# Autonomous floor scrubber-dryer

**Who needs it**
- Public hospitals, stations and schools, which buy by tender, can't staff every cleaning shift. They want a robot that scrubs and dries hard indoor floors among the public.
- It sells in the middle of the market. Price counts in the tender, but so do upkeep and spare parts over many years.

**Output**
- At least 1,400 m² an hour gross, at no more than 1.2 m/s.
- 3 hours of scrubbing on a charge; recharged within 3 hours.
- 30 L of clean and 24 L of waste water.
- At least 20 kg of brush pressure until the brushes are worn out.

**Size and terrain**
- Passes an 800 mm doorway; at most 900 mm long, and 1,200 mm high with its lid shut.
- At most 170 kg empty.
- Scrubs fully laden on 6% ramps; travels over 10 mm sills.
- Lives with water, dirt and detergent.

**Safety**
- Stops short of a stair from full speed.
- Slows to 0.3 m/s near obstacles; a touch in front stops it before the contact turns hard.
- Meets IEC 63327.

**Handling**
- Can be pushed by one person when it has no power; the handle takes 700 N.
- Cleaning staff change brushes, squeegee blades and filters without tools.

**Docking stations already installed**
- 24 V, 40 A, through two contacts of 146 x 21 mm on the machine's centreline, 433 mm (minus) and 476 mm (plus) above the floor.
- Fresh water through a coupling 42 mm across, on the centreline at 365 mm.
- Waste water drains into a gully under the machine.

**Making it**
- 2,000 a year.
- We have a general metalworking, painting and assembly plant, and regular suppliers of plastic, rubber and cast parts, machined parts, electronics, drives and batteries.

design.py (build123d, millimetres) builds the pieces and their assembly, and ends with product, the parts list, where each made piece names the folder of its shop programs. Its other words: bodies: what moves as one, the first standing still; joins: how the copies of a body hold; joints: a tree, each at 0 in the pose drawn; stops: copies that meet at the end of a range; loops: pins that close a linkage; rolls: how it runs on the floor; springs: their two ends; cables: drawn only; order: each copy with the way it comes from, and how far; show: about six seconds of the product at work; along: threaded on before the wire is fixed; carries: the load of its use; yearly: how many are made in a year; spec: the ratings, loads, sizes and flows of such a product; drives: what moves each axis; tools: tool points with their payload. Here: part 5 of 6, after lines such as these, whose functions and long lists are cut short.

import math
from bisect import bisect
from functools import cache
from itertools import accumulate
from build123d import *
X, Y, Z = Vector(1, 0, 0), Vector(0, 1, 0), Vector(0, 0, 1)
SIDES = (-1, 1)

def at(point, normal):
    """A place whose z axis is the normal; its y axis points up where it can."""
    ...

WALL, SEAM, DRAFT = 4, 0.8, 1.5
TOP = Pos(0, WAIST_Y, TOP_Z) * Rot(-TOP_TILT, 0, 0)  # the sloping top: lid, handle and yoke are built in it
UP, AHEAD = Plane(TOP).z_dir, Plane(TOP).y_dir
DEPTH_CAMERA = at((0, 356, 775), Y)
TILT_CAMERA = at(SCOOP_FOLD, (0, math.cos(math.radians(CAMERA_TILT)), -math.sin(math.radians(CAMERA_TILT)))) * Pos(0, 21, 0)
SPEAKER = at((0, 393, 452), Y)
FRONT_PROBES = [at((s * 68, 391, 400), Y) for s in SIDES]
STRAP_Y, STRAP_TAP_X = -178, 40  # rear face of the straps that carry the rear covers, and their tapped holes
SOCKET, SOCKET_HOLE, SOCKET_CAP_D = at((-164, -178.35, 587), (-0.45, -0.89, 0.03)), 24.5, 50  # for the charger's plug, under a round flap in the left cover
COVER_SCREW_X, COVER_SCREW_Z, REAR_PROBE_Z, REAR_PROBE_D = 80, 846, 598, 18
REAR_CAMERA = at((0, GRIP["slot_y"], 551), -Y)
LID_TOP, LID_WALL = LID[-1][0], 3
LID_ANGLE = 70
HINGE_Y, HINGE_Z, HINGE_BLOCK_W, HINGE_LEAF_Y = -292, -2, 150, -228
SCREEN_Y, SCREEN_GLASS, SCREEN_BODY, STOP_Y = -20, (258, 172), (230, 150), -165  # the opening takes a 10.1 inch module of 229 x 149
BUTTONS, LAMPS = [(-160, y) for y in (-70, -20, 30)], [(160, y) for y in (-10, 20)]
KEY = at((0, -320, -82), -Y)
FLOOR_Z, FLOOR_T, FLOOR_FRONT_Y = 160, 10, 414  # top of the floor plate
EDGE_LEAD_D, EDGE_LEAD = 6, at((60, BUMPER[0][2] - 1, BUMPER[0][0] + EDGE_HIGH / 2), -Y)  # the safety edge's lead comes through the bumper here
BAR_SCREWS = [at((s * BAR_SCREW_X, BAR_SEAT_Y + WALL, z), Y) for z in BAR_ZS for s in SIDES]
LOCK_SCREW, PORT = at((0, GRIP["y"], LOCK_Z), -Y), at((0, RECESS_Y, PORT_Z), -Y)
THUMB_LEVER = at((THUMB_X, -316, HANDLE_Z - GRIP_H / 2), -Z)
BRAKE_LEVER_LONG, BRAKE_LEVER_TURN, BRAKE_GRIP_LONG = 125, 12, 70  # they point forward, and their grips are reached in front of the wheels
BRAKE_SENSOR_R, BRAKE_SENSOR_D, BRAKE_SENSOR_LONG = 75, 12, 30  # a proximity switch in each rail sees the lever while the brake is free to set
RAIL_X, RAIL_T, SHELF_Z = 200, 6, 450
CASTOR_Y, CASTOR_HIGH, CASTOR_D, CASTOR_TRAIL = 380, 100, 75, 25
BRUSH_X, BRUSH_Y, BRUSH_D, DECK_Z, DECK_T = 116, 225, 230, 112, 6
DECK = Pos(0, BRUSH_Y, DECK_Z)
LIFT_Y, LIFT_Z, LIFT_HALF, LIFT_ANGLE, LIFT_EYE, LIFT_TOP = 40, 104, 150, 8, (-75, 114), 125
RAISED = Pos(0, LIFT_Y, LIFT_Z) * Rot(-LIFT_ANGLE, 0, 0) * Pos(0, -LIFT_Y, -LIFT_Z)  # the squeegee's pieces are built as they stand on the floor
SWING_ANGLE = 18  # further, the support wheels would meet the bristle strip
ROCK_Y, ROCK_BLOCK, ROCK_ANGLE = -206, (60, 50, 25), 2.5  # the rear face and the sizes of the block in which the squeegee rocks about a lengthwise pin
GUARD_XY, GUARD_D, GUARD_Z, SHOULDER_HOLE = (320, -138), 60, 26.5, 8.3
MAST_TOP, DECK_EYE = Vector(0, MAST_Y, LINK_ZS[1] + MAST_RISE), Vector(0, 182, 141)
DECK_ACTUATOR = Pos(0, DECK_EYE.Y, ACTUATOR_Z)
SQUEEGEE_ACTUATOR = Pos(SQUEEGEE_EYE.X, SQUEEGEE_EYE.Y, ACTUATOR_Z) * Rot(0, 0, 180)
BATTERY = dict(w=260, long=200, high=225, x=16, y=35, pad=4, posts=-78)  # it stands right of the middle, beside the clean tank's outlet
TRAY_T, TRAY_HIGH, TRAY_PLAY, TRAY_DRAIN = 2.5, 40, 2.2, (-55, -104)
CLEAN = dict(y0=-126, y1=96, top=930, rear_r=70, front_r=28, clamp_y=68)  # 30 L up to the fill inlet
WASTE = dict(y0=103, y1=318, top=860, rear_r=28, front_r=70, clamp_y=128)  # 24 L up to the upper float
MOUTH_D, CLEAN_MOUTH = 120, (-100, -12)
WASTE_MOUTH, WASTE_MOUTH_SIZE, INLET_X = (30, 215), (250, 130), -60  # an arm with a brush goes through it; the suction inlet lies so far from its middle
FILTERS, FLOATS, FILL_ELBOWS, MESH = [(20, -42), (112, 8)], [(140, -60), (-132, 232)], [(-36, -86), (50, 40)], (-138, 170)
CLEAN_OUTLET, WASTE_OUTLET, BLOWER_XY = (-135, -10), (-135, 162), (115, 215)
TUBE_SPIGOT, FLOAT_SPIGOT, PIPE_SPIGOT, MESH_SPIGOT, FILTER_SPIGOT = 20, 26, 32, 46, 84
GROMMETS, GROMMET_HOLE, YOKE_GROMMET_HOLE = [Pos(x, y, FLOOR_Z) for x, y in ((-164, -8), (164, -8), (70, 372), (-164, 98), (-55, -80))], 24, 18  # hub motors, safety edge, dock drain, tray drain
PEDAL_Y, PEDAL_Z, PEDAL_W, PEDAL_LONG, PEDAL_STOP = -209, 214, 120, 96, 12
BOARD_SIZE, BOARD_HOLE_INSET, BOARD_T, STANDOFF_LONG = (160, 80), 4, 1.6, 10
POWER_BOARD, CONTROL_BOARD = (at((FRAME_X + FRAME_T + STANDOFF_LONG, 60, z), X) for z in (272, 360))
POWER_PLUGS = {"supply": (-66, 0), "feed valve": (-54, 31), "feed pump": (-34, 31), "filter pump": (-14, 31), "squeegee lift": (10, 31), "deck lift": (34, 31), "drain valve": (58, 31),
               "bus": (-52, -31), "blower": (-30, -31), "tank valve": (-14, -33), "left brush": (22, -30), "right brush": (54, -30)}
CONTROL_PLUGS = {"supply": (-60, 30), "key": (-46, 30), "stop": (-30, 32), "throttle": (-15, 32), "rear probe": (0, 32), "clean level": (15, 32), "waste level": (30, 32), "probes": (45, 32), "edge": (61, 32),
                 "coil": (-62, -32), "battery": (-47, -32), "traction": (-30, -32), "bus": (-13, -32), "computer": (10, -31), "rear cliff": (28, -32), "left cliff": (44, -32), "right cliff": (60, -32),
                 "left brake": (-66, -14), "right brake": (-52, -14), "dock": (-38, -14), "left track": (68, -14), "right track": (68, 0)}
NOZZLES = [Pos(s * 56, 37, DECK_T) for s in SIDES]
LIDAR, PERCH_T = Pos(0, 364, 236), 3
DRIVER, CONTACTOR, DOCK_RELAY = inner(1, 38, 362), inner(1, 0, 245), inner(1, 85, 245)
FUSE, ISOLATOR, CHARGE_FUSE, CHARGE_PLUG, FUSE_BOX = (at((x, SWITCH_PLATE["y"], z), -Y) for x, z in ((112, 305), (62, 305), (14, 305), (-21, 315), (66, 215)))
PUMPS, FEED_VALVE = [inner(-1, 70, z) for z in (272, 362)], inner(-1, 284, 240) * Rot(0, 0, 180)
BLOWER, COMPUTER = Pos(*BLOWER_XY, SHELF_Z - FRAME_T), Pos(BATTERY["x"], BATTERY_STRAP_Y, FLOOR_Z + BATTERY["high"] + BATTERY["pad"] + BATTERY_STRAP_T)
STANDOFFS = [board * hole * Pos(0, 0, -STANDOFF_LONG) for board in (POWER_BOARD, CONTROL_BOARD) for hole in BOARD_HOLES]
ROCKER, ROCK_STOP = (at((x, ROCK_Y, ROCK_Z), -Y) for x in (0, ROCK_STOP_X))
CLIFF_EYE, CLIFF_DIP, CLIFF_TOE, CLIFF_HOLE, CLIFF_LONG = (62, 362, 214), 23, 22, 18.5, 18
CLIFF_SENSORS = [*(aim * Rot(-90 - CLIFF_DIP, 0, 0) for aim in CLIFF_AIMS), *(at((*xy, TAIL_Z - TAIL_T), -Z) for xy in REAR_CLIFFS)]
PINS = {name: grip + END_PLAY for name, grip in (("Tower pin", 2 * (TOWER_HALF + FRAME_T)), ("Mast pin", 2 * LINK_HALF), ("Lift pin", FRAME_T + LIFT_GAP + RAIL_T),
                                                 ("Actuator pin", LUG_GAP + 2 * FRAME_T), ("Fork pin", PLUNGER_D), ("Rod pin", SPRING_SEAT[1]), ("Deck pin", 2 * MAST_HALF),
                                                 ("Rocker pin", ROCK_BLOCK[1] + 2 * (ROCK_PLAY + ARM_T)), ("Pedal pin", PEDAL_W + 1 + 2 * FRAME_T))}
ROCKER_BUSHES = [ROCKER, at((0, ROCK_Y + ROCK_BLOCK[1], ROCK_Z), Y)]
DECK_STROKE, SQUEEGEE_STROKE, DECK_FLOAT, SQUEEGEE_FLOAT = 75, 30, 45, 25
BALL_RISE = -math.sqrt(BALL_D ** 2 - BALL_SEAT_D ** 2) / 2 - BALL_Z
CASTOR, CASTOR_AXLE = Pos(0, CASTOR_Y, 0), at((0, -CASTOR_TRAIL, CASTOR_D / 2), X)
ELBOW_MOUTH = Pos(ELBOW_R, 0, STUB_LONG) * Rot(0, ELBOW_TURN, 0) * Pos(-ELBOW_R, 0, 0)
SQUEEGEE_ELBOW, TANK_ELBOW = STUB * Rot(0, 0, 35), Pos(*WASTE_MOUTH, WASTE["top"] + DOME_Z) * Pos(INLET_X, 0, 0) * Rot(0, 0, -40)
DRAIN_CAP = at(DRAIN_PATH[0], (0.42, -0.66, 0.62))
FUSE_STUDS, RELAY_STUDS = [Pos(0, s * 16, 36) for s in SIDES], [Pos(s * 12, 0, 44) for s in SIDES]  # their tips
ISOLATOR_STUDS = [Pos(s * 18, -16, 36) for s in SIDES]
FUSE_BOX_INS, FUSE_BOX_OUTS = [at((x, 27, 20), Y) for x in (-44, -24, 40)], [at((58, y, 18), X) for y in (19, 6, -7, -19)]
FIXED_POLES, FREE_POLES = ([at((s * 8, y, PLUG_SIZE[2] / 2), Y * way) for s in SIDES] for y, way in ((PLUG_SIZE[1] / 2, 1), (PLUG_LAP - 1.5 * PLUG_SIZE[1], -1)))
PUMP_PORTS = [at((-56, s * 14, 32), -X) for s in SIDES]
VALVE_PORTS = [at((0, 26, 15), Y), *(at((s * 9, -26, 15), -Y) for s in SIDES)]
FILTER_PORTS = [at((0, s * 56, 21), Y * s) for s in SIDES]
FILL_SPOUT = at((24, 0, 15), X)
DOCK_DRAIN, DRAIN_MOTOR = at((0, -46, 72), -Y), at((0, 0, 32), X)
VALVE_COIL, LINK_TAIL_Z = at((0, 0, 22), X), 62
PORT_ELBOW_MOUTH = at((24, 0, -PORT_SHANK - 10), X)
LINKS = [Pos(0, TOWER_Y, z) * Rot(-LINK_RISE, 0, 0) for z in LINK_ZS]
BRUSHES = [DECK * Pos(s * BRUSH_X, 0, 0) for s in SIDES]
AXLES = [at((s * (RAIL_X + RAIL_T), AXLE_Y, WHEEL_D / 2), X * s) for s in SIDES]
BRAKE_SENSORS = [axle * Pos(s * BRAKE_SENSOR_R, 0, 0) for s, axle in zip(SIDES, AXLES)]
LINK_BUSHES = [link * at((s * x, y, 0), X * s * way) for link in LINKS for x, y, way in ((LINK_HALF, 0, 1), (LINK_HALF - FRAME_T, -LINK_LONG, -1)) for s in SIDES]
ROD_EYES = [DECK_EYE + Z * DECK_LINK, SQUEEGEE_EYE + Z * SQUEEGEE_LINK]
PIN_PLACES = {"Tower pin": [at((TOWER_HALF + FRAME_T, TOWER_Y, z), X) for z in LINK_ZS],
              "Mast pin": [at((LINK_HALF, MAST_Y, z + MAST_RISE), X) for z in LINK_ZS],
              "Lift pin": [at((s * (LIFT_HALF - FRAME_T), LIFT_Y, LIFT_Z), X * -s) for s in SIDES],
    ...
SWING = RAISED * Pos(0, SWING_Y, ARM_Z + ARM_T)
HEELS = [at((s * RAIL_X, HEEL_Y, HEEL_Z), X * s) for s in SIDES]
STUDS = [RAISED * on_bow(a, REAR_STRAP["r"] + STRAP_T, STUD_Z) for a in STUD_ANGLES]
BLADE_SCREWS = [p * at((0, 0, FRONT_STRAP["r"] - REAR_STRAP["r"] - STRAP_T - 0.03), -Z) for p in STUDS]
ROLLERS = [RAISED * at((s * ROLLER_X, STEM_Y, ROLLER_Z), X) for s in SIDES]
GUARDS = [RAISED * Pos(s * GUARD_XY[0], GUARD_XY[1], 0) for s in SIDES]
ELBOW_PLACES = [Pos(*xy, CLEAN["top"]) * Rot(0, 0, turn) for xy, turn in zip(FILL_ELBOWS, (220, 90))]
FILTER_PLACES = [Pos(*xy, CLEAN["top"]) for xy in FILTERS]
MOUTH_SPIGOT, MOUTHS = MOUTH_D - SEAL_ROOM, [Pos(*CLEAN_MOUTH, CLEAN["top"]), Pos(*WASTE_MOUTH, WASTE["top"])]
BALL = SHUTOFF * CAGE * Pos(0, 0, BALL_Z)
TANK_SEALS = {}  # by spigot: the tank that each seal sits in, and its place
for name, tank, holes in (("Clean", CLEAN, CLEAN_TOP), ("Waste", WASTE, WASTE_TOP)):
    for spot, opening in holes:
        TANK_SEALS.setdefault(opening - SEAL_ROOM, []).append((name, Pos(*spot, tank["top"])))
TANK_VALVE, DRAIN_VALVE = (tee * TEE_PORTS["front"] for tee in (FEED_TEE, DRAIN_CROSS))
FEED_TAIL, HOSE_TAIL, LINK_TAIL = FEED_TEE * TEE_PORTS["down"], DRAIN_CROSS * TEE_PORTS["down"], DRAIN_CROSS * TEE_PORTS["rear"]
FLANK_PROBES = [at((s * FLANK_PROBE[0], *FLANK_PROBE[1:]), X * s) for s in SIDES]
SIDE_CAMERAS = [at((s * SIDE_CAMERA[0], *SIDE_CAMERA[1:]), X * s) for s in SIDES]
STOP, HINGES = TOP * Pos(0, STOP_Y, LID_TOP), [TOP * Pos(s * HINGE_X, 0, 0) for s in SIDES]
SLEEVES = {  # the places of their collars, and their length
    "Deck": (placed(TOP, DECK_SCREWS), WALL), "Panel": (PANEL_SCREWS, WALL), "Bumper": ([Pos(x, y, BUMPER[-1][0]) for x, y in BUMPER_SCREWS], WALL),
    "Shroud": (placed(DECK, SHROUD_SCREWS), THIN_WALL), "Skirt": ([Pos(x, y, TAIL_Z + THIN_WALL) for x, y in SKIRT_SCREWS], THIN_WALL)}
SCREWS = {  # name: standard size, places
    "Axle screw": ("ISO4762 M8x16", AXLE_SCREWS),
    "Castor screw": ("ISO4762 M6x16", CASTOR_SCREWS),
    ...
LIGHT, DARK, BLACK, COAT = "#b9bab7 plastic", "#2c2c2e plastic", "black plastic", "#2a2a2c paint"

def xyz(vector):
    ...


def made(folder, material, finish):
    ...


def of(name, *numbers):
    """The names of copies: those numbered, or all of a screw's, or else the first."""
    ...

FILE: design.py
def first(*names):
    return [f"{name}-1" for name in names]


def both(*names):
    return [copy for name in names for copy in of(name, 1, 2)]


def joined(how, copies, *others):
    """Each copy is joined to the other piece, or to its own one of several."""
    return [[copy, others[k * len(others) // len(copies)], how] for k, copy in enumerate(copies)]


def hinge(name, on, moves, place, axis, **more):
    return {"name": name, "type": "hinge", "on": on, "moves": moves, "at": xyz(place), "axis": xyz(axis), **more}


def put(copies, way=None, travel=None, **more):
    return {"put": [copies] if isinstance(copies, str) else copies, **({"from": xyz(way), "travel": travel} if way else {}), **more}


def moved(copies, *path):
    return put(copies, path=[xyz(move) for move in path])


def drive_in(name, *numbers):
    """A step for each direction from which the screws of that name come."""
    size, places = SCREWS[name]
    ways = {}
    for k in numbers or range(1, len(places) + 1):
        ways.setdefault(tuple(xyz(Plane(places[k - 1]).z_dir)), []).append(f"{name}-{k}")
    return [put(copies, Vector(way), float(size.split("x")[-1]) + 3) for way, copies in ways.items()]


def sleeved(name):
    """The collar sleeves go into a moulding's holes, and their screws after them."""
    places, long = SLEEVES[name]
    return [put(of(f"{name} sleeve", *range(1, len(places) + 1)), Plane(places[0]).z_dir, long + 3), *drive_in(f"{name} screw")]


def pinned(name, number, clip):
    place = PIN_PLACES[name][number - 1]
    return [put(f"{name}-{number}", Plane(place).z_dir, PINS[name] + 6), put(clip, Plane(place).y_dir, 13)]


def stuck(*names):
    """A sponge strip is fed along its seam off the roll, and pressed on bit by bit."""
    return [put(copy, in_place="threaded") for copy in first(*names)]


def group(name, *steps):
    return {"group": name, "steps": [one for step in steps for one in (step if isinstance(step, list) else [step])]}


LIFTED = Plane(RAISED).z_dir
NAMES = {-1: ("left", 1), 1: ("right", 2)}
FOUR, EIGHT = range(1, 5), range(1, 9)
LIFTS = {"Deck": (ROD_EYES[0], DECK_STROKE, DECK_FLOAT), "Squeegee": (ROD_EYES[1], SQUEEGEE_STROKE, SQUEEGEE_FLOAT)}
SEALS = [(f"{name} seal-{k}", tank) for name, d in (("Mouth", MOUTH_SPIGOT), ("Filter", FILTER_SPIGOT), ("Mesh", MESH_SPIGOT), ("Outlet", FLOAT_SPIGOT), ("Tube", TUBE_SPIGOT))
         for k, (tank, _) in enumerate(TANK_SEALS[d], 1)] + [("Oval seal-1", "Waste"), ("Pipe seal-1", "Waste")]
SEALED = {"Clean cover-1": "Mouth seal-1", "Waste cover-1": "Oval seal-1", "Filter bowl-1": "Filter seal-1", "Filter bowl-2": "Filter seal-2", "Mesh cylinder-1": "Mesh seal-1", "Standpipe-1": "Pipe seal-1",
          "Clean float-1": "Outlet seal-1", "Level float-1": "Outlet seal-2", "Fill elbow-1": "Tube seal-1", "Fill elbow-2": "Tube seal-2"}
TRIMS = first("Front edge trim", "Probe edge trim", "Left edge trim")


def seals_into(name):
    return [put(seal, Z, 410 if "Pipe" in seal else 17) for seal, tank in SEALS if tank == name]


def outlet_into(name, k, *path):
    """A tank outlet comes in through the tank's mouth."""
    return [group(f"outlet {k}", put(f"{name}-1"), put(f"Outlet gasket-{k}", -Z, 50)), moved(f"@outlet {k}", *path), put(f"Back nut-{k}", -Z, 40)]


BODIES = {
    "frame": first("Floor plate"),
    **{f"{side} wheel": of("Drive wheel", k) for side, k in NAMES.values()},
    **{f"{side} brake lever": of("Brake lever", k) for side, k in NAMES.values()},
    "castor fork": first("Castor fork"), "castor wheel": first("Castor wheel"),
    "lower link": of("Deck link", 1) + of("Bush", 1, 2, 3, 4), "upper link": of("Deck link", 2) + of("Bush", 5, 6, 7, 8),
    "deck": first("Deck plate", "Shroud", "Deck pin") + both("Mast cheek", "Nozzle", "Brush motor", "Mast pin") + of("Pin clip", 3, 4, 10) + of("Motor screw") + of("Shroud screw") + of("Shroud sleeve", *FOUR),
    **{f"{side} brush": [f"{name}-{k}" for name in ("Brush shaft", "Shaft key", "Brush hub", "Large washer", "Hub screw", "Brush", "Keeper")] + of("Hub dowel", 2 * k - 1, 2 * k) + of("Hub magnet", 2 * k - 1, 2 * k)
       for side, k in NAMES.values()},
    **{f"{name.lower()} actuator": first(f"{name} actuator") for name in LIFTS},
    **{f"{name.lower()} rod": [f"{name} rod-1", f"Rod pin-{k}", f"Pin clip-{10 + k}", f"Spring seat-{2 * k}"] for k, name in enumerate(LIFTS, 1)},
    "deck plunger": first("Deck plunger", "Deck spring", "Spring seat"),
    "squeegee plunger": first("Squeegee plunger", "Squeegee spring") + ["Spring seat-3", "Rod pin-3", "Pin clip-13"],
    "lift frame": first("Lift frame", "Swing housing", "Fork pin") + both("Outer ring") + of("Bush", 9, 10) + of("Housing screw") + of("Pin clip", 9) + of("Spring post") + of("Post nut", 3, 4, 5, 6) + both("Centring spring"),
    "swing arm": first("Swing arm", "Swing spindle", "Bearing spacer", "Spindle screw", "Swing stop", "Rocker block", "Rock stop") + both("Inner ring", "Post nut")
    + of("Arm screw") + of("Rocker screw") + of("Bush", 11, 12) + of("Large washer", 3),
    "squeegee": of("Pin clip", 14) + first("Carrier", "Rocker pin", "Beam", "Rear blade", "Front blade", "Rear strap", "Front strap", "Elbow", "Suction cuff")
    + both("Star knob", "Knob sleeve", "Knob spring", "Roller block", "Roller stem", "Stem nut", "Lock knob", "Guard bracket", "Guard axle", "Guard nut")
    + of("Blade nut", *EIGHT) + of("Blade screw", *EIGHT) + of("Block screw") + of("Guard screw"),
    **{f"{side} {name.lower()}": of(name, k) for side, k in NAMES.values() for name in ("Support wheel", "Guard wheel", "Heel roller")},
    "lid": first("Lid", "Lid liner", "Screen", "Screen tape", "Stop button") + both("Hinge leaf", "Lid lamp") + of("Lid button", 1, 2, 3) + of("Button nut", 1, 2, 3) + of("Panel nut", 2) + of("Leaf screw") + of("Liner screw"),
    "pedal": first("Pedal"), "float ball": first("Float ball"), "tap sleeve": first("Drain cap"),
}

JOINS = [
    # MAG fillet welds on the chassis and the shelf, TIG on the deck
    *joined("weld", both("Rail", "Lift hanger") + first("Rear plate", "Castor bracket", "Link tower"), "Floor plate-1"), ["Tail plate-1", "Rear plate-1", "weld"],
    *joined("weld", of("Bumper stay", *FOUR), "Floor plate-1"), *joined("weld", of("Bumper stay", *FOUR), "Bumper rail-1"),
    *joined("weld", of("Actuator lug", 1, 2, 3, 4), "Shelf-1"), *joined("weld", both("Mast cheek"), "Deck plate-1"),
    *joined("press", of("Bush", *range(1, 9)), *both("Deck link")), *joined("press", of("Bush", 9, 10, 11, 12), "Lift frame-1", "Rocker block-1"),
    *joined("press", of("Hub dowel", 1, 2, 3, 4), *both("Brush hub")), *joined("glue", of("Hub magnet", 1, 2, 3, 4), *both("Brush hub")),
    *joined("magnet", of("Hub magnet", 1, 2, 3, 4), *both("Keeper")),
    *joined("press", both("Outer ring"), "Swing housing-1"), *joined("press", both("Inner ring"), "Swing spindle-1"),
    *joined("weld", of("Blade nut", *EIGHT), "Rear strap-1"),  # plug welds, ground flush
    *joined("press", of("Blower stud", *FOUR), "Shelf-1"),
    # rubber that is stretched over a stub, or squeezed in a hole
    *joined("press", both("Elbow"), "Beam-1", "Waste cover-1"), ["Suction cuff-1", "Elbow-1", "press"], ["Exhaust duct-1", "Blower-1", "press"], ["Filter bag-1", "Waste cover-1", "press"],
    *([seal, f"{tank} tank-1", "press"] for seal, tank in SEALS), *([fitting, seal, "press"] for fitting, seal in SEALED.items()),
    *joined("press", both("Well boot") + first("Tray grommet"), "Drip tray-1"), *joined("press", both("Well boot"), "Feed tee-1", "Drain cross-1"),
    *joined("press", first("Hose tail", "Hose connector"), "Drain elbow-1"), ["Cage pin-1", "Shut-off head-1", "press"], ["Pipe ring-1", "Blower-1", "press"], ["Drain tap-1", "Drain hose-1", "crimp"],
    *joined("glue", first("Standpipe", "Head cap"), "Shut-off head-1"),  # solvent welds
    ["Hose connector-1", "Drain hose-1", "press"], ["Slit plate-1", "Upper body-1", "press"], ["Socket cap-1", "Charging socket-1", "press"],
    *joined("press", of("Floor grommet", *range(1, len(GROMMETS) + 1)), "Floor plate-1"), ["Yoke grommet-1", "Yoke-1", "press"],
    # clips, snaps, adhesive gaskets and tapes
    *joined("clamp", first("Hose clip", "Hose clamp"), "Drain hose-1"), *joined("clamp", of("Hose clamp", 2, 3), "Drain elbow-1"),
    *joined("snap", both("Twin probe"), "Front cover-1"), *joined("snap", of("Twin probe", 3, 4), "Left cover-1", "Right cover-1"),
    *joined("glue", both("Lid lamp") + first("Screen tape"), "Lid-1"), ["Screen-1", "Screen tape-1", "glue"], *joined("glue", both("Battery pad"), "Battery strap-1"), *joined("glue", both("Clamp pad"), *both("Tank clamp")),
    *joined("glue", first("Left arch seal", "Right arch seal", "Rim seal"), "Upper body-1"), *joined("glue", first("Left front seal", "Right front seal"), "Front cover-1"),
    *joined("glue", first("Left panel seal", "Centre seal"), "Left cover-1"), ["Right panel seal-1", "Right cover-1", "glue"],
    ["Speaker-1", "Front cover-1", "glue"], ["Safety edge-1", "Bumper-1", "glue"],
]

JOINTS = [
    *(hinge(f"{side} wheel", "frame", f"{side} wheel", AXLES[k - 1].position, -X) for side, k in NAMES.values()),
    *(hinge(f"{side} brake release", "frame", f"{side} brake lever", AXLES[k - 1].position, X, range=[0, BRAKE_LEVER_TURN], holds_by=[f"Wheel stator-{k}", f"Brake lever-{k}"]) for side, k in NAMES.values()),
    hinge("castor swivel", "frame", "castor fork", (0, CASTOR_Y, CASTOR_HIGH - 12), Z),
    hinge("castor wheel", "castor fork", "castor wheel", (CASTOR * CASTOR_AXLE).position, -X),
    hinge("upper link", "frame", "upper link", LINKS[1].position, X),
    hinge("lower link", "frame", "lower link", LINKS[0].position, X),
    hinge("deck level", "upper link", "deck", MAST_TOP, X),
    hinge("deck actuator eye", "frame", "deck actuator", DECK_ACTUATOR.position, X),
    {"name": "deck lift", "type": "slide", "on": "deck actuator", "moves": "deck rod", "at": xyz(DECK_ACTUATOR.position - Z * 100), "axis": [0, 0, -1], "range": [0, DECK_STROKE]},
    *(hinge(f"{side} brush", "deck", f"{side} brush", BRUSHES[k - 1].position, Z * s) for s, (side, k) in NAMES.items()),
    hinge("lift frame", "frame", "lift frame", (0, LIFT_Y, LIFT_Z), X),
    hinge("squeegee actuator eye", "frame", "squeegee actuator", SQUEEGEE_ACTUATOR.position, X),
    {"name": "squeegee lift", "type": "slide", "on": "squeegee actuator", "moves": "squeegee rod", "at": xyz(SQUEEGEE_ACTUATOR.position - Z * 100), "axis": [0, 0, -1], "range": [0, SQUEEGEE_STROKE]},
    *({"name": f"{name.lower()} float", "type": "slide", "on": f"{name.lower()} rod", "moves": f"{name.lower()} plunger", "at": xyz(eye), "axis": [0, 0, 1],
       "range": [0, travel], "after": {f"{name.lower()} lift": stroke}} for name, (eye, stroke, travel) in LIFTS.items()),
    hinge("squeegee swing", "lift frame", "swing arm", SWING.position, LIFTED, range=[-SWING_ANGLE, SWING_ANGLE]),
    # The floor sets the squeegee's cross fall, through its two support wheels.
    hinge("squeegee rock", "swing arm", "squeegee", (RAISED * ROCKER).position, Plane(RAISED).y_dir, range=[-ROCK_ANGLE, ROCK_ANGLE], holds_by="load"),
    *(hinge(f"{side} support wheel", "squeegee", f"{side} support wheel", ROLLERS[k - 1].position, -X) for side, k in NAMES.values()),
    *(hinge(f"{side} guard wheel", "squeegee", f"{side} guard wheel", (GUARDS[k - 1] * Pos(0, 0, GUARD_Z)).position, LIFTED) for side, k in NAMES.values()),
    *(hinge(f"{side} heel roller", "frame", f"{side} heel roller", HEELS[k - 1].position - X * s * 10, -X) for s, (side, k) in NAMES.items()),
    # The lid's friction and its end stop are inside the two hinges.
    hinge("lid", "frame", "lid", (TOP * Pos(0, HINGE_Y, HINGE_Z)).position, X, range=[0, LID_ANGLE], holds_by=["Hinge foot-1", "Hinge leaf-1"]),
    hinge("pedal", "frame", "pedal", (0, PEDAL_Y, PEDAL_Z), X, range=[0, 90]),
    hinge("drain tap", "frame", "tap sleeve", (DRAIN_CAP * Pos(0, 0, 20)).position, Plane(DRAIN_CAP).z_dir, range=[0, 90], holds_by=first("Drain tap", "Drain cap")),
    {"name": "shut-off", "type": "slide", "on": "frame", "moves": "float ball", "at": xyz(BALL.position), "axis": [0, 0, 1], "range": [0, round(BALL_RISE, 2)], "holds_by": "load"},
]

ORDER = group("robot",
    put("Floor plate-1"), put(both("Rail", "Lift hanger") + first("Castor bracket"), -Z, 110), put("Link tower-1", Z, 110), put("Rear plate-1", -Y, 20), put("Tail plate-1", Z, 20),
    put(of("Bumper stay", *FOUR), -Z, 130), put("Bumper rail-1", -Z, 70),
    put(of("Floor grommet", *range(1, len(GROMMETS) + 1)), Z, 30), put(of("Cliff sensor", 3, 4, 5), -Z, 30), put(of("Sensor nut", 3, 4, 5), Z, 20), drive_in("Battery stop"),
    *(step for s, (_, k) in NAMES.items() for step in (put(f"Heel roller-{k}", -Z, 60), put(f"Heel axle-{k}", -X * s, 40), put(f"Heel nut-{k}", X * s, 14))),
    *(put(f"{name}-{k}", X * s * way, 32) for s, (_, k) in NAMES.items() for name, way in (("Brake sensor", 1), ("Brake sensor nut", -1))),
    *(put([f"Wheel stator-{k}", f"Drive wheel-{k}", f"Brake lever-{k}"], X * s, 100) for s, (_, k) in NAMES.items()), drive_in("Axle screw"),
    put(first("Castor plate", "Castor fork", "Castor wheel"), -Z, 110), drive_in("Castor screw"), put(of("Castor nut", *FOUR), Z, 12),
    group("deck", put("Deck plate-1"), put(both("Mast cheek"), Z, 20), put(both("Nozzle"), Z, 20), put("Shroud-1", -Z, 20), sleeved("Shroud"),
          *(step for k in (1, 2) for step in (
              group(f"hub {k}", put(f"Brush hub-{k}"), put(of("Hub dowel", 2 * k - 1, 2 * k) + of("Hub magnet", 2 * k - 1, 2 * k), -Z, 25)),
              put([f"Brush motor-{k}", f"Brush shaft-{k}"], Z, 50), moved(f"Shaft key-{k}", X * 8, -Z * 50), put(f"@hub {k}", -Z, 45), put(f"Large washer-{k}", -Z, 10))),
          drive_in("Motor screw"), drive_in("Hub screw"), *(put([f"Brush-{k}", f"Keeper-{k}"], -Z, 25) for k in (1, 2))),
    put("@deck", -Z, 300),
    *(step for k in (1, 2) for step in (
        group(f"link {k}", put(f"Deck link-{k}"), *(put(f"Bush-{4 * k - 3 + n}", Plane(LINK_BUSHES[n]).z_dir, 8) for n in range(4))),
        put(f"@link {k}", Z, 130), *pinned("Tower pin", k, f"Pin clip-{k}"), *pinned("Mast pin", k, f"Pin clip-{k + 2}"))),
    group("perch", put("Lidar perch-1"), *(step for k, p in enumerate(CLIFF_SENSORS[:2], 1) for step in (put(f"Cliff sensor-{k}", Plane(p).z_dir, 30), moved(f"Sensor nut-{k}", -Plane(p).z_dir * 15.2, Plane(p).y_dir * 40)))),
    put("@perch", Y, 60), drive_in("Perch screw"), put("Lidar-1", Y, 90), drive_in("Lidar screw"),
    put("Battery-1", Z, 120), group("strap", put("Battery strap-1"), put(both("Battery pad"), -Z, 200)), put("@strap", Z, 220), drive_in("Battery screw"),
    put("Computer-1", Z, 30), drive_in("Computer screw"), moved("Switch plate-1", Y * 4.2, Z * 30), drive_in("Plate screw"),
    put(first("Fuse box", "Fuse", "Isolator", "Charge fuse"), -Y, 20), put(first("Fixed plug", "Free plug"), -Y, 20), drive_in("Fuse box screw"), drive_in("Plug screw"),
    # An edge trim is pressed on round its window, bit by bit
    group("left side", put("Left frame-1"), put(TRIMS[2:], in_place="threaded"), put(both("Pump") + first("Feed valve"), X, 20), drive_in("Pump screw"),
          put("Hose connector-1", -X, 45), put("Bulkhead nut-1", X, 40)),
    group("right side", put("Right frame-1"), put(TRIMS[:2], in_place="threaded"), put(first("Traction driver", "Contactor", "Dock relay"), -X, 20), drive_in("Driver screw"), put(of("Standoff", *range(1, len(STANDOFFS) + 1)), X, 8),
          put(first("Power board", "Control board"), X, 10), drive_in("Board screw"), put("Board hood-1", X, 20), drive_in("Hood screw")),
    put("@left side", Z, 220), put("@right side", Z, 220), drive_in("Foot screw"),

    group("tanks", put("Shelf-1"), put(of("Actuator lug", 1, 2, 3, 4), -Z, 40), put(of("Blower stud", *FOUR), Z, 20),
          group("blower", put("Blower-1"), put("Pipe ring-1", Z, 12)), put("@blower", -Z, 40), put(of("Blower nut", *FOUR), -Z, 12), put("Exhaust duct-1", Y, 20),
          group("tray", put("Drip tray-1"), put("Tray grommet-1", Z, 12)), put("@tray", Z, 30), put(both("Well boot"), -Z, 12),
          group("waste", put("Waste tank-1"), outlet_into("Waste outlet", 2, Z * 80, Vector(WASTE_MOUTH) - Vector(WASTE_OUTLET), Z * 380), seals_into("Waste"),
                group("pipe", put("Shut-off head-1"), put("Float ball-1", -Z, 70), put("Cage pin-1", Y, 45), put("Head cap-1", Z, 5), put("Standpipe-1", -Z, 25)), put("@pipe", Z, 450),
                put(first("Mesh cylinder", "Level float"), Z, 380), group("inlet", put("Waste cover-1"), put("Filter bag-1", -Z, 20), put("Elbow-2", Z, 25)), put("@inlet", Z, 260)),
          group("clean", put("Clean tank-1"), outlet_into("Strainer", 1, Z * 80, Vector(CLEAN_MOUTH) - Vector(CLEAN_OUTLET), Z * 450), seals_into("Clean"), put(first("Clean float") + both("Fill elbow"), Z, 470), put("Clean cover-1", Z, 20),
                *(step for k in (1, 2) for step in (group(f"filter {k}", put(f"Filter head-{k}"), put(f"Cartridge-{k}", -Z, 15), put(f"Filter bowl-{k}", -Z, 150)), put(f"@filter {k}", Z, 170)))),
          put("@waste", Z, 70), put("@clean", Z, 550), put(first("Feed tee", "Drain cross"), -Z, 30), put(first("Feed tail", "Hose tail"), -Z, 20),
          put("Link tail-1", -Y, 14), put(first("Drain valve", "Tank valve"), Y, 14),
          *(step for k, name in enumerate(LIFTS, 1) for step in (
              group(f"{name.lower()} lift", put(first(f"{name} actuator", f"{name} rod")), put(f"{name} plunger-1", -Z, 30), pinned("Rod pin", k, f"Pin clip-{10 + k}"),
                    [put(copy, -Z, 180) for copy in (f"Spring seat-{2 * k}", f"{name} spring-1", f"Spring seat-{2 * k - 1}")], pinned("Rod pin", 3, "Pin clip-13") if k == 2 else []),
              put(f"@{name.lower()} lift", -Z, 40), *pinned("Actuator pin", k, f"Pin clip-{6 + k}")))),
    put("@tanks", Z, 860), drive_in("Shelf screw"), moved("Deck pin-1", X * 63, -Y * 100, -Z * 160), moved("Pin clip-10", Z * 13, -X * 60),
    # While the chassis is open all round, the rubber elbow is bent onto its two tails and clamped.
    put("Drain elbow-1", in_place="threaded"), *(put(f"Hose clamp-{k}", along="Drain elbow-1") for k in (2, 3)),
    *(group(f"clamp {k}", put(f"Tank clamp-{k}"), put(f"Clamp pad-{k}", -Z, 40)) for k in (1, 2)), moved("@clamp 1", Y * 8, Z * 120), put("@clamp 2", Z, 120), drive_in("Clamp screw"),
    put(of("Cover strap", 1, 2, 3, 4), -Y, 120), drive_in("Strap screw"), put("Rear probe-1", -Y, 10),
    group("front bumper", put("Bumper-1"), put("Safety edge-1", Y, 400)), put("@front bumper", Y, 400), sleeved("Bumper"),
    put("Rear skirt-1", -Y, 360), sleeved("Skirt"),
    group("head", put("Upper body-1"), put("Yoke-1", -Z, 450), sleeved("Deck"), put("Yoke grommet-1", AHEAD, 12),
          group("grip", put("Handle-1"), put("Thumb lever-1", -UP, 12)), put("@grip", Z * 0.1 - Y, 160), drive_in("Handle screw"),
          group("key", put("Key housing-1"), put("Key switch-1", -AHEAD, 35), put("Panel nut-1", AHEAD, 70), put(both("Key spacer"), AHEAD, 50)), put("@key", -AHEAD, 110), drive_in("Key housing screw"),
          group("lid", put("Lid-1"), put("Screen tape-1", UP, 10), put(first("Screen", "Stop button") + of("Lid button", 1, 2, 3) + both("Lid lamp"), UP, 40), put(of("Panel nut", 2) + of("Button nut", 1, 2, 3), -UP, 50),
                put("Lid liner-1", -UP, 20), drive_in("Liner screw"), put(first("Hinge foot", "Hinge leaf"), -UP, 30), put(["Hinge foot-2", "Hinge leaf-2"], -UP, 30), drive_in("Leaf screw")),
          put("@lid", UP, 40), drive_in("Hinge screw"), stuck("Left arch seal", "Right arch seal", "Rim seal")),
    put("@head", Z, 450), put(of("Head screw"), -UP, 380),
    group("front", put("Front cover-1"), put(both("Twin probe"), Y, 30), put(first("Speaker") + both("Depth camera"), -Y, 60), drive_in("Camera screw", 1, 2, 3, 4), stuck("Left front seal", "Right front seal")),
    moved("@front", AHEAD * 140, Y * 220), drive_in("Front cover screw"),
    put(both("Cover spacer", "Hook sleeve"), -Y, 30), put(both("Hook washer"), -Y, 10), drive_in("Hook screw"),
    *(put(of("Panel pillar", k, k + 2) + of("Short pillar", k), X * s, 10) for s, (_, k) in NAMES.items()),
    *(step for s, (side, k) in NAMES.items() for step in (
        group(f"{side} cover", put(f"{side.title()} cover-1"), put([f"Twin probe-{k + 2}", f"Side camera-{k}"], X * s, 30), put(f"Barrel nut-{k}", -X * s, 20),
              [put(name, Plane(SOCKET).z_dir * way, 30) for name, way in (("Charging socket-1", 1), ("Barrel nut-3", -1), ("Socket cap-1", 1)) if s < 0],
              stuck(f"{side.title()} panel seal", *["Centre seal"] * (s < 0))),
        moved(f"@{side} cover", X * s * 28, X * s * 310 - Y * 31))),
    *(put(of("Cover washer", *range(4 * k - 3, 4 * k + 1)), X * s, 120) for s, (_, k) in NAMES.items()),
    drive_in("Side cover screw"), drive_in("Rear cover screw"), drive_in("Flank screw", 3, 4), put("Slit plate-1", -Y, 140),
    # The hose is fed in through the left cover onto the connector, just inside the cover's rear edge, and bent into its trough and clip.
    put("Hose clip-1", -X, 60), drive_in("Clip screw"), put("Drain hose-1", in_place="threaded"), put("Hose clamp-1", along="Drain hose-1"),
    moved(first("Drain tap", "Drain cap"), Plane(DRAIN_CAP).z_dir * 12.5, -X * 60),
    group("rear", put("Rear panel-1"), put(both("Charging bar") + first("Water port"), -Y, 30), put(of("Contact sleeve", *FOUR) + ["Depth camera-3", "Port nut-1"], Y, 30),
          put(both("Ring lug", "Bar washer") + first("Port elbow"), Y, 30), drive_in("Bar screw"), drive_in("Camera screw", 5, 6)),
    put("@rear", -Y, 300), sleeved("Panel"), drive_in("Lock screw"), drive_in("Flank screw", 1, 2, 5, 6),
    group("pedal", put("Pedal bracket-1"), put("Pedal-1", -Y, 40), put(first("Pedal spring", "Pedal sleeve"), Y, 40), pinned("Pedal pin", 1, "Pedal clip-1"), pinned("Pedal pin", 2, "Pedal clip-2"),
          put("Pedal clip-3", Z, 13), put("Pedal clip-4", Z, 13)),
    moved("@pedal", Z * 24, -Y * 90), drive_in("Pedal screw"),
    group("lift", put("Lift frame-1"), put("Bush-9", -X, 8), put("Bush-10", X, 8),
          # A tube through the housing backs the lower inner ring as the spindle is pressed in; the upper bearing is then pressed on by both its rings.
          group("pivot", put("Swing housing-1"), put(first("Outer ring", "Inner ring"), -LIFTED, 12), put("Swing spindle-1", -LIFTED, 45),
                put("Bearing spacer-1", LIFTED, 35), put(["Outer ring-2", "Inner ring-2"], LIFTED, 12), put("Large washer-3", LIFTED, 8), drive_in("Spindle screw")),
          put("@pivot", LIFTED, 15), drive_in("Housing screw"), put("Swing arm-1", -LIFTED, 10), drive_in("Arm screw"), drive_in("Swing stop"), drive_in("Spring post"),
          group("rocker", put("Rocker block-1"), *(put(f"Bush-{k}", Plane(RAISED * p).z_dir, 8) for k, p in enumerate(ROCKER_BUSHES, 11)),
                put("Carrier-1", LIFTED, 50), pinned("Rocker pin", 1, "Pin clip-14"), drive_in("Rock stop")),
          put("@rocker", LIFTED, 30), drive_in("Rocker screw"),
          put(of("Post nut", 1, 3, 5), -LIFTED, 30), put("Centring spring-2", -LIFTED, 20), put("Centring spring-1", -LIFTED, 20), put(of("Post nut", 2, 4, 6), -LIFTED, 12)),
    put("@lift", -Z, 140), pinned("Lift pin", 1, "Pin clip-5"), pinned("Lift pin", 2, "Pin clip-6"),
    moved("Fork pin-1", X * 30, -Y * 20 - Z * 6, -X * 8, -Y * 230), put("Pin clip-9", Z, 14),
    put("Bristle strip-1", -Z, 30), drive_in("Strip screw"),
    group("squeegee", put("Beam-1"),
          group("rear strap", put("Rear strap-1"), *(put(f"Blade nut-{k}", Plane(p).z_dir, 8) for k, p in enumerate(STUDS, 1))),
          *(put(name, Plane(RAISED).y_dir * way, 110) for name, way in (("Rear blade-1", -1), ("@rear strap", -1), ("Front blade-1", 1), ("Front strap-1", 1))),
          put(both("Roller block", "Guard bracket"), LIFTED, 20), drive_in("Block screw"), drive_in("Guard screw"),
          *(step for k in (1, 2) for step in (group(f"stem {k}", put([f"Roller stem-{k}", f"Support wheel-{k}"]), put(f"Stem nut-{k}", LIFTED, 45)), put(f"@stem {k}", -LIFTED, 100),
                                               put(f"Guard wheel-{k}", -LIFTED, 60), put(f"Guard axle-{k}", -LIFTED, 60))),
          *(put(f"Blade screw-{k}", Plane(p).z_dir, 47) for k, p in enumerate(BLADE_SCREWS, 1)),
          put(both("Lock knob", "Guard nut"), LIFTED, 30), put("Elbow-1", LIFTED, 20), put("Suction cuff-1", Plane(RAISED * SQUEEGEE_ELBOW * ELBOW_MOUTH).z_dir, 16)),
    moved("@squeegee", -Z * 3, -Y * 250), *(put(both(name), LIFTED, 20) for name in ("Knob sleeve", "Knob spring", "Star knob")),
)["steps"]

def cable(d, finish, start, end, *way, on=("frame", "frame"), carried=1):
    """A cable or hose from one socket to another; a socket's z axis is the way out of it. The last points ride on the second body."""
    points = [start.position, *map(Vector, way), end.position]
    runs = [(q - p).normalized() for p, q in zip(points, points[1:])]
    headings = [Plane(start).z_dir, *((a + b).normalized() for a, b in zip(runs, runs[1:])), -Plane(end).z_dir]
    bodies = [on[0]] * (len(points) - carried) + [on[1]] * carried
    return {"d": d, "finish": finish, "through": [[body, xyz(p), xyz(h)] for body, p, h in zip(bodies, points, headings)]}


def power(name):
    return POWER_BOARD * Pos(*POWER_PLUGS[name], BOARD_T)


def control(name):
    return CONTROL_BOARD * Pos(*CONTROL_PLUGS[name], BOARD_T)


def tail(place, long, x=0):
    """The back of a unit that reaches so far behind its seat."""
    return place * at((x, 0, -long), -Z)


def lugged(place, way):
    """A lead's lug on a stud whose tip is the place; it points the way."""
    return place * at(way * 4.5 - Z * 5, way)


def battery(x, high=12):
    return Pos(BATTERY["x"] + x, BATTERY["y"] + BATTERY["posts"], FLOOR_Z + BATTERY["high"] + high)


def computer(x, way):
    return COMPUTER * at((x, 48 * way, 18), Y * way)


RED, BLUE, SHEATH, SIGNAL, TUBE = "red rubber", "blue rubber", "black rubber", "grey rubber", "#9fc4d8 plastic"
ON_DECK, ON_LID, IN_LID = ("frame", "deck"), ("frame", "lid"), ("lid", "lid")
SCREEN_SIDES = [TOP * at((s * (SCREEN_BODY[0] - 1) / 2, SCREEN_Y, LID_TOP - 16), X * s) for s in SIDES]

# Supply rails
#   24 V unswitched: LiFePO4 battery, 105 Ah, through the 80 A fuse and the isolator; 10 mm2 leads. Its minus goes straight to the fuse box's minus bus.
#   24 V switched, 49 A and 86 A at peak: from the isolator through the contactor to the fuse box's plus bus.
#   Fuse box, each branch with its own minus: 50 A for the traction driver (16 A, 40 A at peak) on 6 mm2; 40 A for the power board (18 A, 31 A at peak) on 4 mm2;
#   20 A for the blower (15 A) on 2.5 mm2; 7.5 A, unswitched, for the logic.
#   Charging, 40 A on 6 mm2: socket and bars reach the battery's switched port through the 50 A charge fuse. The bars have a plug and the dock relay in their plus lead:
#   it is open unless the control board finds the dock's voltage on them, so they are dead while the cable charges.
#   24 V logic, 2.5 A: through the control board's own 5 A fuse and the key switch to the computer, which gives 12 V to screen and lidar and 5 V by USB.
#   5 V 1 A (probes, cliff sensors, safety edge, throttle) and 3.3 V: made on the control board.
# Drives
#   Hub motors, 8 A and 20 A peak each, with their brakes and encoders: traction driver, one hybrid cable each through the hollow axle. Without power a lever releases each brake.
#   Brush motors, 6.3 A and 12.6 A peak each: power board, a 15 A fuse and an XT30 plug each. The right motor's leads are crossed in its plug, so that the brushes turn against each other.
#   Two pumps (0.8 A), feed valve and tank valve: power board, a 2 A fuse each. Two actuators (1.7 A) and the drain valve: its bridges, limited to 2.1 A. The blower takes its speed from there too.
# Stop circuit
#   The stop button's closed contacts lie in the contactor's coil lead on the control board. Opened, they cut every drive, set the brakes and shut the feed valve.
#   The two brake sensors lie in the same lead: with a lever up, or a sensor's cable off, no drive has power.
#   The safety edge's closed contact lies in the traction driver's forward enable, which runs beside its CAN pair; opened, it trips the quick stop.
# Signals
#   CAN from the control board to battery, traction driver, power board and computer. Lidar (Ethernet), five cameras (USB), speaker and screen: computer.
#   Ultrasonic probes (one chain, and the rear one), five cliff sensors, floats and throttle: control board. Lid buttons and lamps: the screen's inputs.
CABLES = [
    # Hoses and tubes
    cable(35, DARK, TANK_ELBOW * ELBOW_MOUTH * Pos(0, 0, 12), RAISED * SQUEEGEE_ELBOW * ELBOW_MOUTH * Pos(0, 0, 101.5),  # suction hose
          (113, 154, 914), (211, 167, 860), (249, 174, 763), (229, 134, 614), (236, 10, 515), (234, -75, 441), (225, -111, 336), (182, -150, 187), on=("frame", "squeegee")),
    cable(18, TUBE, DRAIN_VALVE * DOCK_DRAIN, GROMMETS[3] * Pos(0, 0, -FLOOR_T - 12),  # waste water down to the dock's gully
          (-171, 234, 266), (-170, 126, 219), (-165, 103, 189)),
    cable(14, TUBE, at((*TRAY_DRAIN, SHELF_Z - 20), -Z), GROMMETS[4] * Pos(0, 0, -FLOOR_T - 6),  # drip tray down to the floor
          (-55, -92, 290)),
    cable(18, TUBE, TANK_VALVE * Pos(0, 0, LINK_TAIL_Z), LINK_TAIL * Pos(0, 0, 27)),  # tank valve to waste outlet
    cable(12, SHEATH, PORT * PORT_ELBOW_MOUTH, ELBOW_PLACES[0] * FILL_SPOUT,  # water port to clean tank, with a loop for the rear panel
          (100, -148, 363), (134, -152, 415), (99, -154, 465), (-11, -153, 455), (-61, -150, 499), (-102, -144, 715), (-114, -146, 890), (-88, -134, 929)),
    cable(8, TUBE, FEED_TAIL * Pos(0, 0, 24), PUMPS[0] * PUMP_PORTS[1],  # strainer to feed pump
          (-157, -16, 306), (-169, -5, 291)),
    cable(8, TUBE, PUMPS[0] * PUMP_PORTS[0], FEED_VALVE * VALVE_PORTS[0],  # feed pump to valve
          (-186, -21, 239), (-198, -9, 200), (-177, 174, 175), (-191, 266, 182)),
    cable(6, TUBE, FEED_VALVE * VALVE_PORTS[2], DECK * NOZZLES[0] * Pos(0, 0, 14),  # valve to left brush
          (-137, 292, 327), (-61, 270, 269), on=ON_DECK, carried=3),
    cable(6, TUBE, FEED_VALVE * VALVE_PORTS[1], DECK * NOZZLES[1] * Pos(0, 0, 14),  # valve to right brush, with a loop over the deck's links
          (-150, 300, 342), (16, 282, 364), (54, 262, 280), on=ON_DECK, carried=2),
    cable(8, TUBE, at((MESH[0] - 22, MESH[1], WASTE["top"] + 14), -X), PUMPS[1] * PUMP_PORTS[1],  # mesh strainer to filter pump
          (-202, 176, 850), (-223, 160, 786), (-222, 103, 672), (-223, -19, 521), (-223, -41, 495), (-214, -92, 440), (-200, -89, 409), (-185, -45, 382), (-177, -15, 376)),
    cable(8, TUBE, PUMPS[1] * PUMP_PORTS[0], FILTER_PLACES[0] * FILTER_PORTS[1],  # filter pump to coarse filter
          (-192, -101, 439), (-200, -90, 527), (-84, -116, 932), (-29, -35, 964), (-42, 183, 926)),
    cable(8, TUBE, FILTER_PLACES[0] * FILTER_PORTS[0], FILTER_PLACES[1] * FILTER_PORTS[0],  # coarse to fine filter
          (57, -138, 951), (104, -102, 951)),
    cable(8, TUBE, FILTER_PLACES[1] * FILTER_PORTS[1], ELBOW_PLACES[1] * FILL_SPOUT,  # fine filter to clean tank
          (104, 85, 950), (82, 95, 948), (59, 86, 946)),
    # Main circuit
    cable(7, RED, battery(90), lugged(FUSE * FUSE_STUDS[1], Y),  # battery plus
          (106, -61, 425), (109, -93, 421), (114, -108, 376)),
    cable(7, RED, lugged(FUSE * FUSE_STUDS[0], -X), lugged(ISOLATOR * ISOLATOR_STUDS[1], X)),  # fuse to isolator
    cable(7, RED, ISOLATOR * ISOLATOR_STUDS[0], lugged(CONTACTOR * RELAY_STUDS[1], X),  # isolator to contactor
          (121, -146, 266), (157, -50, 252)),
    cable(5, RED, lugged(ISOLATOR * ISOLATOR_STUDS[0], -Y), FUSE_BOX * FUSE_BOX_INS[1]),  # unswitched plus to fuse box
    cable(7, RED, lugged(CONTACTOR * RELAY_STUDS[0], Y), FUSE_BOX * FUSE_BOX_INS[2],  # switched plus to fuse box
          (160, 5, 275), (157, -12, 285), (161, -65, 276), (120, -94, 269)),
    cable(7, BLUE, battery(50), FUSE_BOX * FUSE_BOX_INS[0],  # battery minus
          (67, -70, 430), (71, -128, 400), (38, -123, 307)),
    cable(10, SHEATH, FUSE_BOX * FUSE_BOX_OUTS[0], DRIVER * at((62, -25, 18), X),  # traction driver's supply
          (189, -74, 309)),
    cable(9, SHEATH, FUSE_BOX * FUSE_BOX_OUTS[1], power("supply"),  # power board's supply
          (175, 136, 247), (222, 156, 282), (257, 116, 282)),
    cable(7, SHEATH, FUSE_BOX * FUSE_BOX_OUTS[2], BLOWER * at((0, 0, -104), -Z),  # blower's supply
          (167, -42, 201), (171, 44, 198), (152, 129, 248), (127, 188, 301)),
    cable(5, SHEATH, FUSE_BOX * FUSE_BOX_OUTS[3], control("supply"),  # logic supply
          (155, -67, 187), (164, 64, 186), (183, 130, 241), (220, 160, 346), (263, 98, 354)),
    cable(4, SHEATH, control("coil"), CONTACTOR * at((-23, 0, 20), -X),  # contactor's coil
          (257, 99, 305), (203, 148, 317), (186, 45, 254)),
    # Charging. The bars' leads hang in a loop, so that the rear panel comes 300 off before their plug is drawn.
    cable(5, BLUE, BAR_SCREWS[0] * at((16, 0, 3), X), CHARGE_PLUG * FREE_POLES[0],  # minus bar to plug
          (-124, -79, 384), (7, -135, 178)),
    cable(5, RED, BAR_SCREWS[2] * at((16, 0, 3), X), CHARGE_PLUG * FREE_POLES[1],  # plus bar to plug
          (-186, -116, 371), (1, -136, 188)),
    cable(5, RED, CHARGE_PLUG * FIXED_POLES[1], lugged(DOCK_RELAY * RELAY_STUDS[0], Y),  # plug to dock relay
          (17, -86, 368), (139, -73, 356), (165, -43, 333), (156, 101, 300)),
    cable(5, RED, lugged(DOCK_RELAY * RELAY_STUDS[1], -Y), lugged(CHARGE_FUSE * FUSE_STUDS[0], -Y),  # dock relay to charge fuse
          (159, 60, 205), (157, 17, 204), (149, -65, 230), (110, -92, 264), (26, -108, 259)),
    cable(5, RED, SOCKET * at((4, -11.3, -18), -Y), CHARGE_FUSE * FUSE_STUDS[0],  # charging socket, plus
          (-112, -143, 534), (-70, -136, 465)),
    cable(5, RED, lugged(CHARGE_FUSE * FUSE_STUDS[1], Y), battery(-20, 14),  # charge fuse to battery
          (5, -85, 429)),
    cable(5, BLUE, CHARGE_PLUG * FIXED_POLES[0], battery(-38, 14),  # plug to battery, minus
          (-36, -98, 418), (-22, -56, 420)),
    cable(5, BLUE, SOCKET * at((-4, -11.3, -18), -Y), battery(-56, 14),  # charging socket, minus
          (-121, -141, 532), (-81, -134, 445), (-54, -70, 432)),
    cable(4, SHEATH, control("dock"), DOCK_RELAY * at((-23, 0, 20), -X),  # dock relay's coil, and the bars' voltage
          (221, 153, 264), (187, 130, 253)),
    # Drives
    cable(8, SHEATH, DRIVER * at((-5, -48, 14), -Y), tail(AXLES[1], RAIL_T),  # right hub motor
          (194, 33, 245), (182, 6, 197), (167, -4, 167), (160, -6, 138), (169, -11, 113)),
    cable(8, SHEATH, DRIVER * Pos(-10, 32, 32), tail(AXLES[0], RAIL_T),  # left hub motor
          (127, 32, 415), (89, -30, 412), (-88, -27, 413), (-158, -37, 366), (-154, -5, 222)),
    cable(6, SHEATH, power("left brush"), BRUSHES[0] * Pos(0, 0, DECK_T + 176),  # left brush motor
          (254, 127, 254), (107, 178, 242), (-91, 222, 327), on=ON_DECK, carried=2),
    cable(6, SHEATH, power("right brush"), BRUSHES[1] * Pos(0, 0, DECK_T + 176),  # right brush motor
          (248, 133, 246), (239, 162, 259), (195, 167, 277), (135, 207, 324), on=ON_DECK, carried=2),
    cable(4, SHEATH, power("deck lift"), DECK_ACTUATOR * at((18, 40, -60), X),  # deck actuator
          (249, 129, 325), (52, 195, 337), on=("frame", "deck actuator")),
    cable(4, SHEATH, power("squeegee lift"), SQUEEGEE_ACTUATOR * at((-18, 40, -60), -X),  # squeegee actuator
          (227, 151, 314), (181, 140, 311), (159, 66, 315), (153, -71, 349), (90, -71, 356), (-77, -89, 361), on=("frame", "squeegee actuator")),
    cable(4, SHEATH, power("feed pump"), PUMPS[0] * Pos(42, 0, 57),  # feed pump
          (238, 120, 291), (230, 147, 293), (-96, 138, 287), (-116, 137, 281)),
    cable(4, SHEATH, power("filter pump"), PUMPS[1] * Pos(42, 0, 57),  # filter pump
          (236, 115, 315), (201, 157, 315), (0, 139, 330), (-105, 143, 359)),
    cable(4, SHEATH, power("feed valve"), FEED_VALVE * Pos(0, 0, 40),  # feed valve
          (225, 145, 270), (110, 180, 246), (51, 185, 274), (-130, 276, 249)),
    cable(4, SHEATH, power("drain valve"), DRAIN_VALVE * tail(DRAIN_MOTOR, 60),  # drain valve
          (245, 157, 300), (161, 159, 319), (1, 199, 416)),
    cable(4, SHEATH, power("tank valve"), TANK_VALVE * VALVE_COIL * at((0, 15, 40), Y),  # tank valve
          (230, 148, 235), (169, 156, 267), (-96, 144, 365), (-140, 120, 381), (-168, 80, 400)),
    cable(3, SIGNAL, power("blower"), BLOWER * at((24, 0, -104), -Z),  # blower's speed
          (232, 161, 277), (201, 169, 293)),
    # Controls
    cable(4, SHEATH, control("stop"), STOP * at((11, 0, -28), X),  # stop button
          (247, 90, 401), (214, 151, 387), (168, 110, 408), (173, -89, 419), (201, -96, 459), (189, -102, 532), (110, -148, 966), (57, -181, 985), (15, -181, 996), (2, -181, 1010), (3, -165, 1037), (7, -124, 1029), (29, -89, 1018), on=ON_LID, carried=4),
    cable(3, SHEATH, control("left brake"), tail(BRAKE_SENSORS[0], BRAKE_SENSOR_LONG),  # left brake sensor
          (242, 73, 320), (219, 111, 314), (208, 154, 289), (-57, 138, 269), (-127, 130, 215), (-168, -6, 151)),
    cable(3, SHEATH, control("right brake"), tail(BRAKE_SENSORS[1], BRAKE_SENSOR_LONG),  # right brake sensor
          (240, 49, 320), (215, 106, 310), (212, 147, 258), (163, 121, 233), (170, -12, 168), (166, 7, 138)),
    cable(4, SHEATH, control("key"), tail(TOP * KEY, 28),  # key switch
          (242, 108, 377), (228, 148, 373), (188, 142, 372), (182, -77, 384), (200, -91, 462), (68, -144, 906), (49, -149, 927), (16, -161, 945), (-1, -182, 950)),
    cable(3, SHEATH, control("throttle"), TOP * THUMB_LEVER * at((0, -15, 5), -Y),  # throttle
          (235, 140, 381), (170, 159, 398), (199, -84, 440), (211, -92, 457), (179, -110, 878), (137, -132, 970), (126, -152, 968), (126, -185, 968)),
    cable(6, SHEATH, control("computer"), computer(62, 1),  # computer's supply and CAN
          (254, 122, 340), (219, 154, 346), (131, 144, 409)),
    cable(4, SIGNAL, control("battery"), battery(-30, 7) * at((0, 10, 0), Y),  # CAN to battery
          (246, 80, 316), (217, 158, 334), (161, 115, 387), (123, 11, 402), (20, -7, 399)),
    cable(4, SIGNAL, control("traction"), DRIVER * at((-62, -22, 14), -X),  # CAN to traction driver
          (243, 127, 342), (233, 143, 339), (204, 148, 322)),
    cable(4, SIGNAL, control("bus"), power("bus")),  # CAN to power board
    cable(5, SIGNAL, computer(-60, -1), TOP * at((-60, SCREEN_Y - (SCREEN_BODY[1] - 1) / 2, LID_TOP - 16), -Y),  # screen
          (-69, -81, 421), (-53, -142, 456), (-71, -144, 850), (-75, -174, 948), (-57, -182, 982), (-18, -183, 996), (-3, -177, 1010), (-1, -155, 1034), (-21, -96, 1030), on=ON_LID, carried=3),
    cable(4, SIGNAL, SCREEN_SIDES[0] * Pos(14, 0, 0), TOP * at((BUTTONS[0][0] + 8, BUTTONS[0][1], LID_TOP - 16), X),  # lid button
          (-129, 52, 996), (-141, 26, 1003), on=IN_LID),
    cable(4, SIGNAL, SCREEN_SIDES[0] * Pos(0, 0, 0), TOP * at((BUTTONS[1][0] + 8, BUTTONS[1][1], LID_TOP - 16), X),  # lid button
          (-134, 70, 992), on=IN_LID),
    cable(4, SIGNAL, SCREEN_SIDES[0] * Pos(-14, 0, 0), TOP * at((BUTTONS[2][0] + 8, BUTTONS[2][1], LID_TOP - 16), X),  # lid button
          (-129, 88, 987), (-141, 114, 981), on=IN_LID),
    cable(4, SIGNAL, SCREEN_SIDES[1] * Pos(10, 0, 0), tail(TOP * Pos(*LAMPS[0], LID_TOP), 10),  # lid lamp
          (145, 76, 980), (156, 78, 985), on=IN_LID),
    cable(4, SIGNAL, SCREEN_SIDES[1] * Pos(40, 0, 0), tail(TOP * Pos(*LAMPS[1], LID_TOP), 10),  # lid lamp
          (144, 106, 973), (155, 107, 977), on=IN_LID),
    cable(4, SIGNAL, computer(-32, 1), tail(SPEAKER, WALL + 22),  # speaker
          (-31, 175, 408), (-19, 301, 424)),
    # Sensors
    cable(5, SIGNAL, computer(20, 1), LIDAR,  # lidar
          (10, 354, 263)),
    cable(4, SIGNAL, computer(32, 1), DEPTH_CAMERA * at((0, -12.5, -WALL - 18), -Y),  # front camera
          (48, 198, 400), (-12, 326, 448), (-8, 320, 732)),
    cable(4, SIGNAL, computer(-20, 1), tail(TILT_CAMERA, WALL + 25),  # tilted camera
          (-26, 170, 425), (-21, 308, 435), (-18, 321, 443), (-16, 329, 455), (-14, 334, 477), (-5, 322, 578), (-2, 332, 589)),
    cable(4, SIGNAL, computer(0, -1), tail(REAR_CAMERA, WALL + 25),  # rear camera, with a loop for the rear panel
          (188, -133, 436)),
    cable(4, SIGNAL, computer(-56, 1), tail(SIDE_CAMERAS[0], 22),  # left camera
          (-220, 195, 267)),
    cable(4, SIGNAL, computer(44, 1), tail(SIDE_CAMERAS[1], 22),  # right camera
          (74, 142, 384), (107, 142, 342), (169, 211, 330), (244, 238, 374), (275, 152, 228), (268, 110, 221)),
    cable(4, SIGNAL, control("probes"), tail(FLANK_PROBES[1], 22, -8),  # probe chain
          (253, 144, 379), (192, 177, 358), (209, 235, 316)),
    cable(4, SIGNAL, tail(FLANK_PROBES[1], 22, 8), tail(FRONT_PROBES[1], 22, -8),  # probe chain
          (170, 252, 335)),
    cable(4, SIGNAL, tail(FRONT_PROBES[1], 22, 8), tail(FRONT_PROBES[0], 22, -8),  # probe chain
          (-44, 343, 421)),
    cable(4, SIGNAL, tail(FRONT_PROBES[0], 22, 8), tail(FLANK_PROBES[0], 22),  # probe chain
          (-233, 203, 269)),
    cable(3, SIGNAL, control("rear probe"), at((0, STRAP_Y - 12, REAR_PROBE_Z - REAR_PROBE_D / 2), -Z),  # rear probe
          (251, 125, 403), (178, 159, 391), (154, 95, 437), (42, -166, 422), (11, -154, 561)),

    cable(3, SIGNAL, control("left cliff"), tail(CLIFF_SENSORS[0], CLIFF_LONG),  # left cliff sensor
          (226, 162, 313), (179, 166, 319), (7, 330, 268)),
    cable(3, SIGNAL, control("right cliff"), tail(CLIFF_SENSORS[1], CLIFF_LONG),  # right cliff sensor
          (239, 139, 330), (175, 181, 327), (75, 276, 297)),
    cable(3, SIGNAL, control("rear cliff"), tail(CLIFF_SENSORS[2], CLIFF_LONG),  # rear cliff sensor
          (236, 99, 319), (207, 151, 278), (182, 132, 296), (161, 88, 341), (157, -60, 361), (86, -70, 372), (-65, -77, 345), (-80, -125, 260)),
    cable(3, SIGNAL, control("left track"), tail(CLIFF_SENSORS[3], CLIFF_LONG),  # left track's cliff sensor
          (245, 148, 362), (211, 159, 356), (163, 99, 365), (156, -66, 375), (76, -81, 410), (-32, -69, 327), (-199, -113, 229)),
    cable(3, SIGNAL, control("right track"), tail(CLIFF_SENSORS[4], CLIFF_LONG),  # right track's cliff sensor
          (237, 139, 356), (228, 154, 349), (201, 145, 352), (200, 102, 311), (201, -62, 250), (209, -120, 213)),
    cable(4, SIGNAL, control("edge"), EDGE_LEAD,  # safety edge
          (249, 141, 379), (195, 173, 343), (145, 348, 169), (76, 370, 164), (65, 408, 57)),
    cable(4, SIGNAL, control("clean level"), Pos(*FLOATS[0], CLEAN["top"] + 5),  # clean tank's floats
          (249, 130, 380), (165, 135, 391), (167, 52, 414), (185, -110, 434), (171, -115, 525), (168, -107, 926), (166, -92, 966)),
    cable(4, SIGNAL, control("waste level"), Pos(*FLOATS[1], WASTE["top"] + 5),  # waste tank's floats
          (245, 136, 394), (193, 176, 392), (194, 293, 453), (-96, 315, 840), (-115, 270, 890)),
]

product = {
    "name": "Autonomous floor scrubber-dryer",
    "yearly": 2000,
    "pieces": {
        "Floor plate": made("floor_plate", "mild steel S235", COAT),
        "Rail": made("rail", "mild steel S235", COAT),
        "Rear plate": made("rear_plate", "mild steel S235", COAT),
        "Tail plate": made("tail_plate", "mild steel S235", COAT),
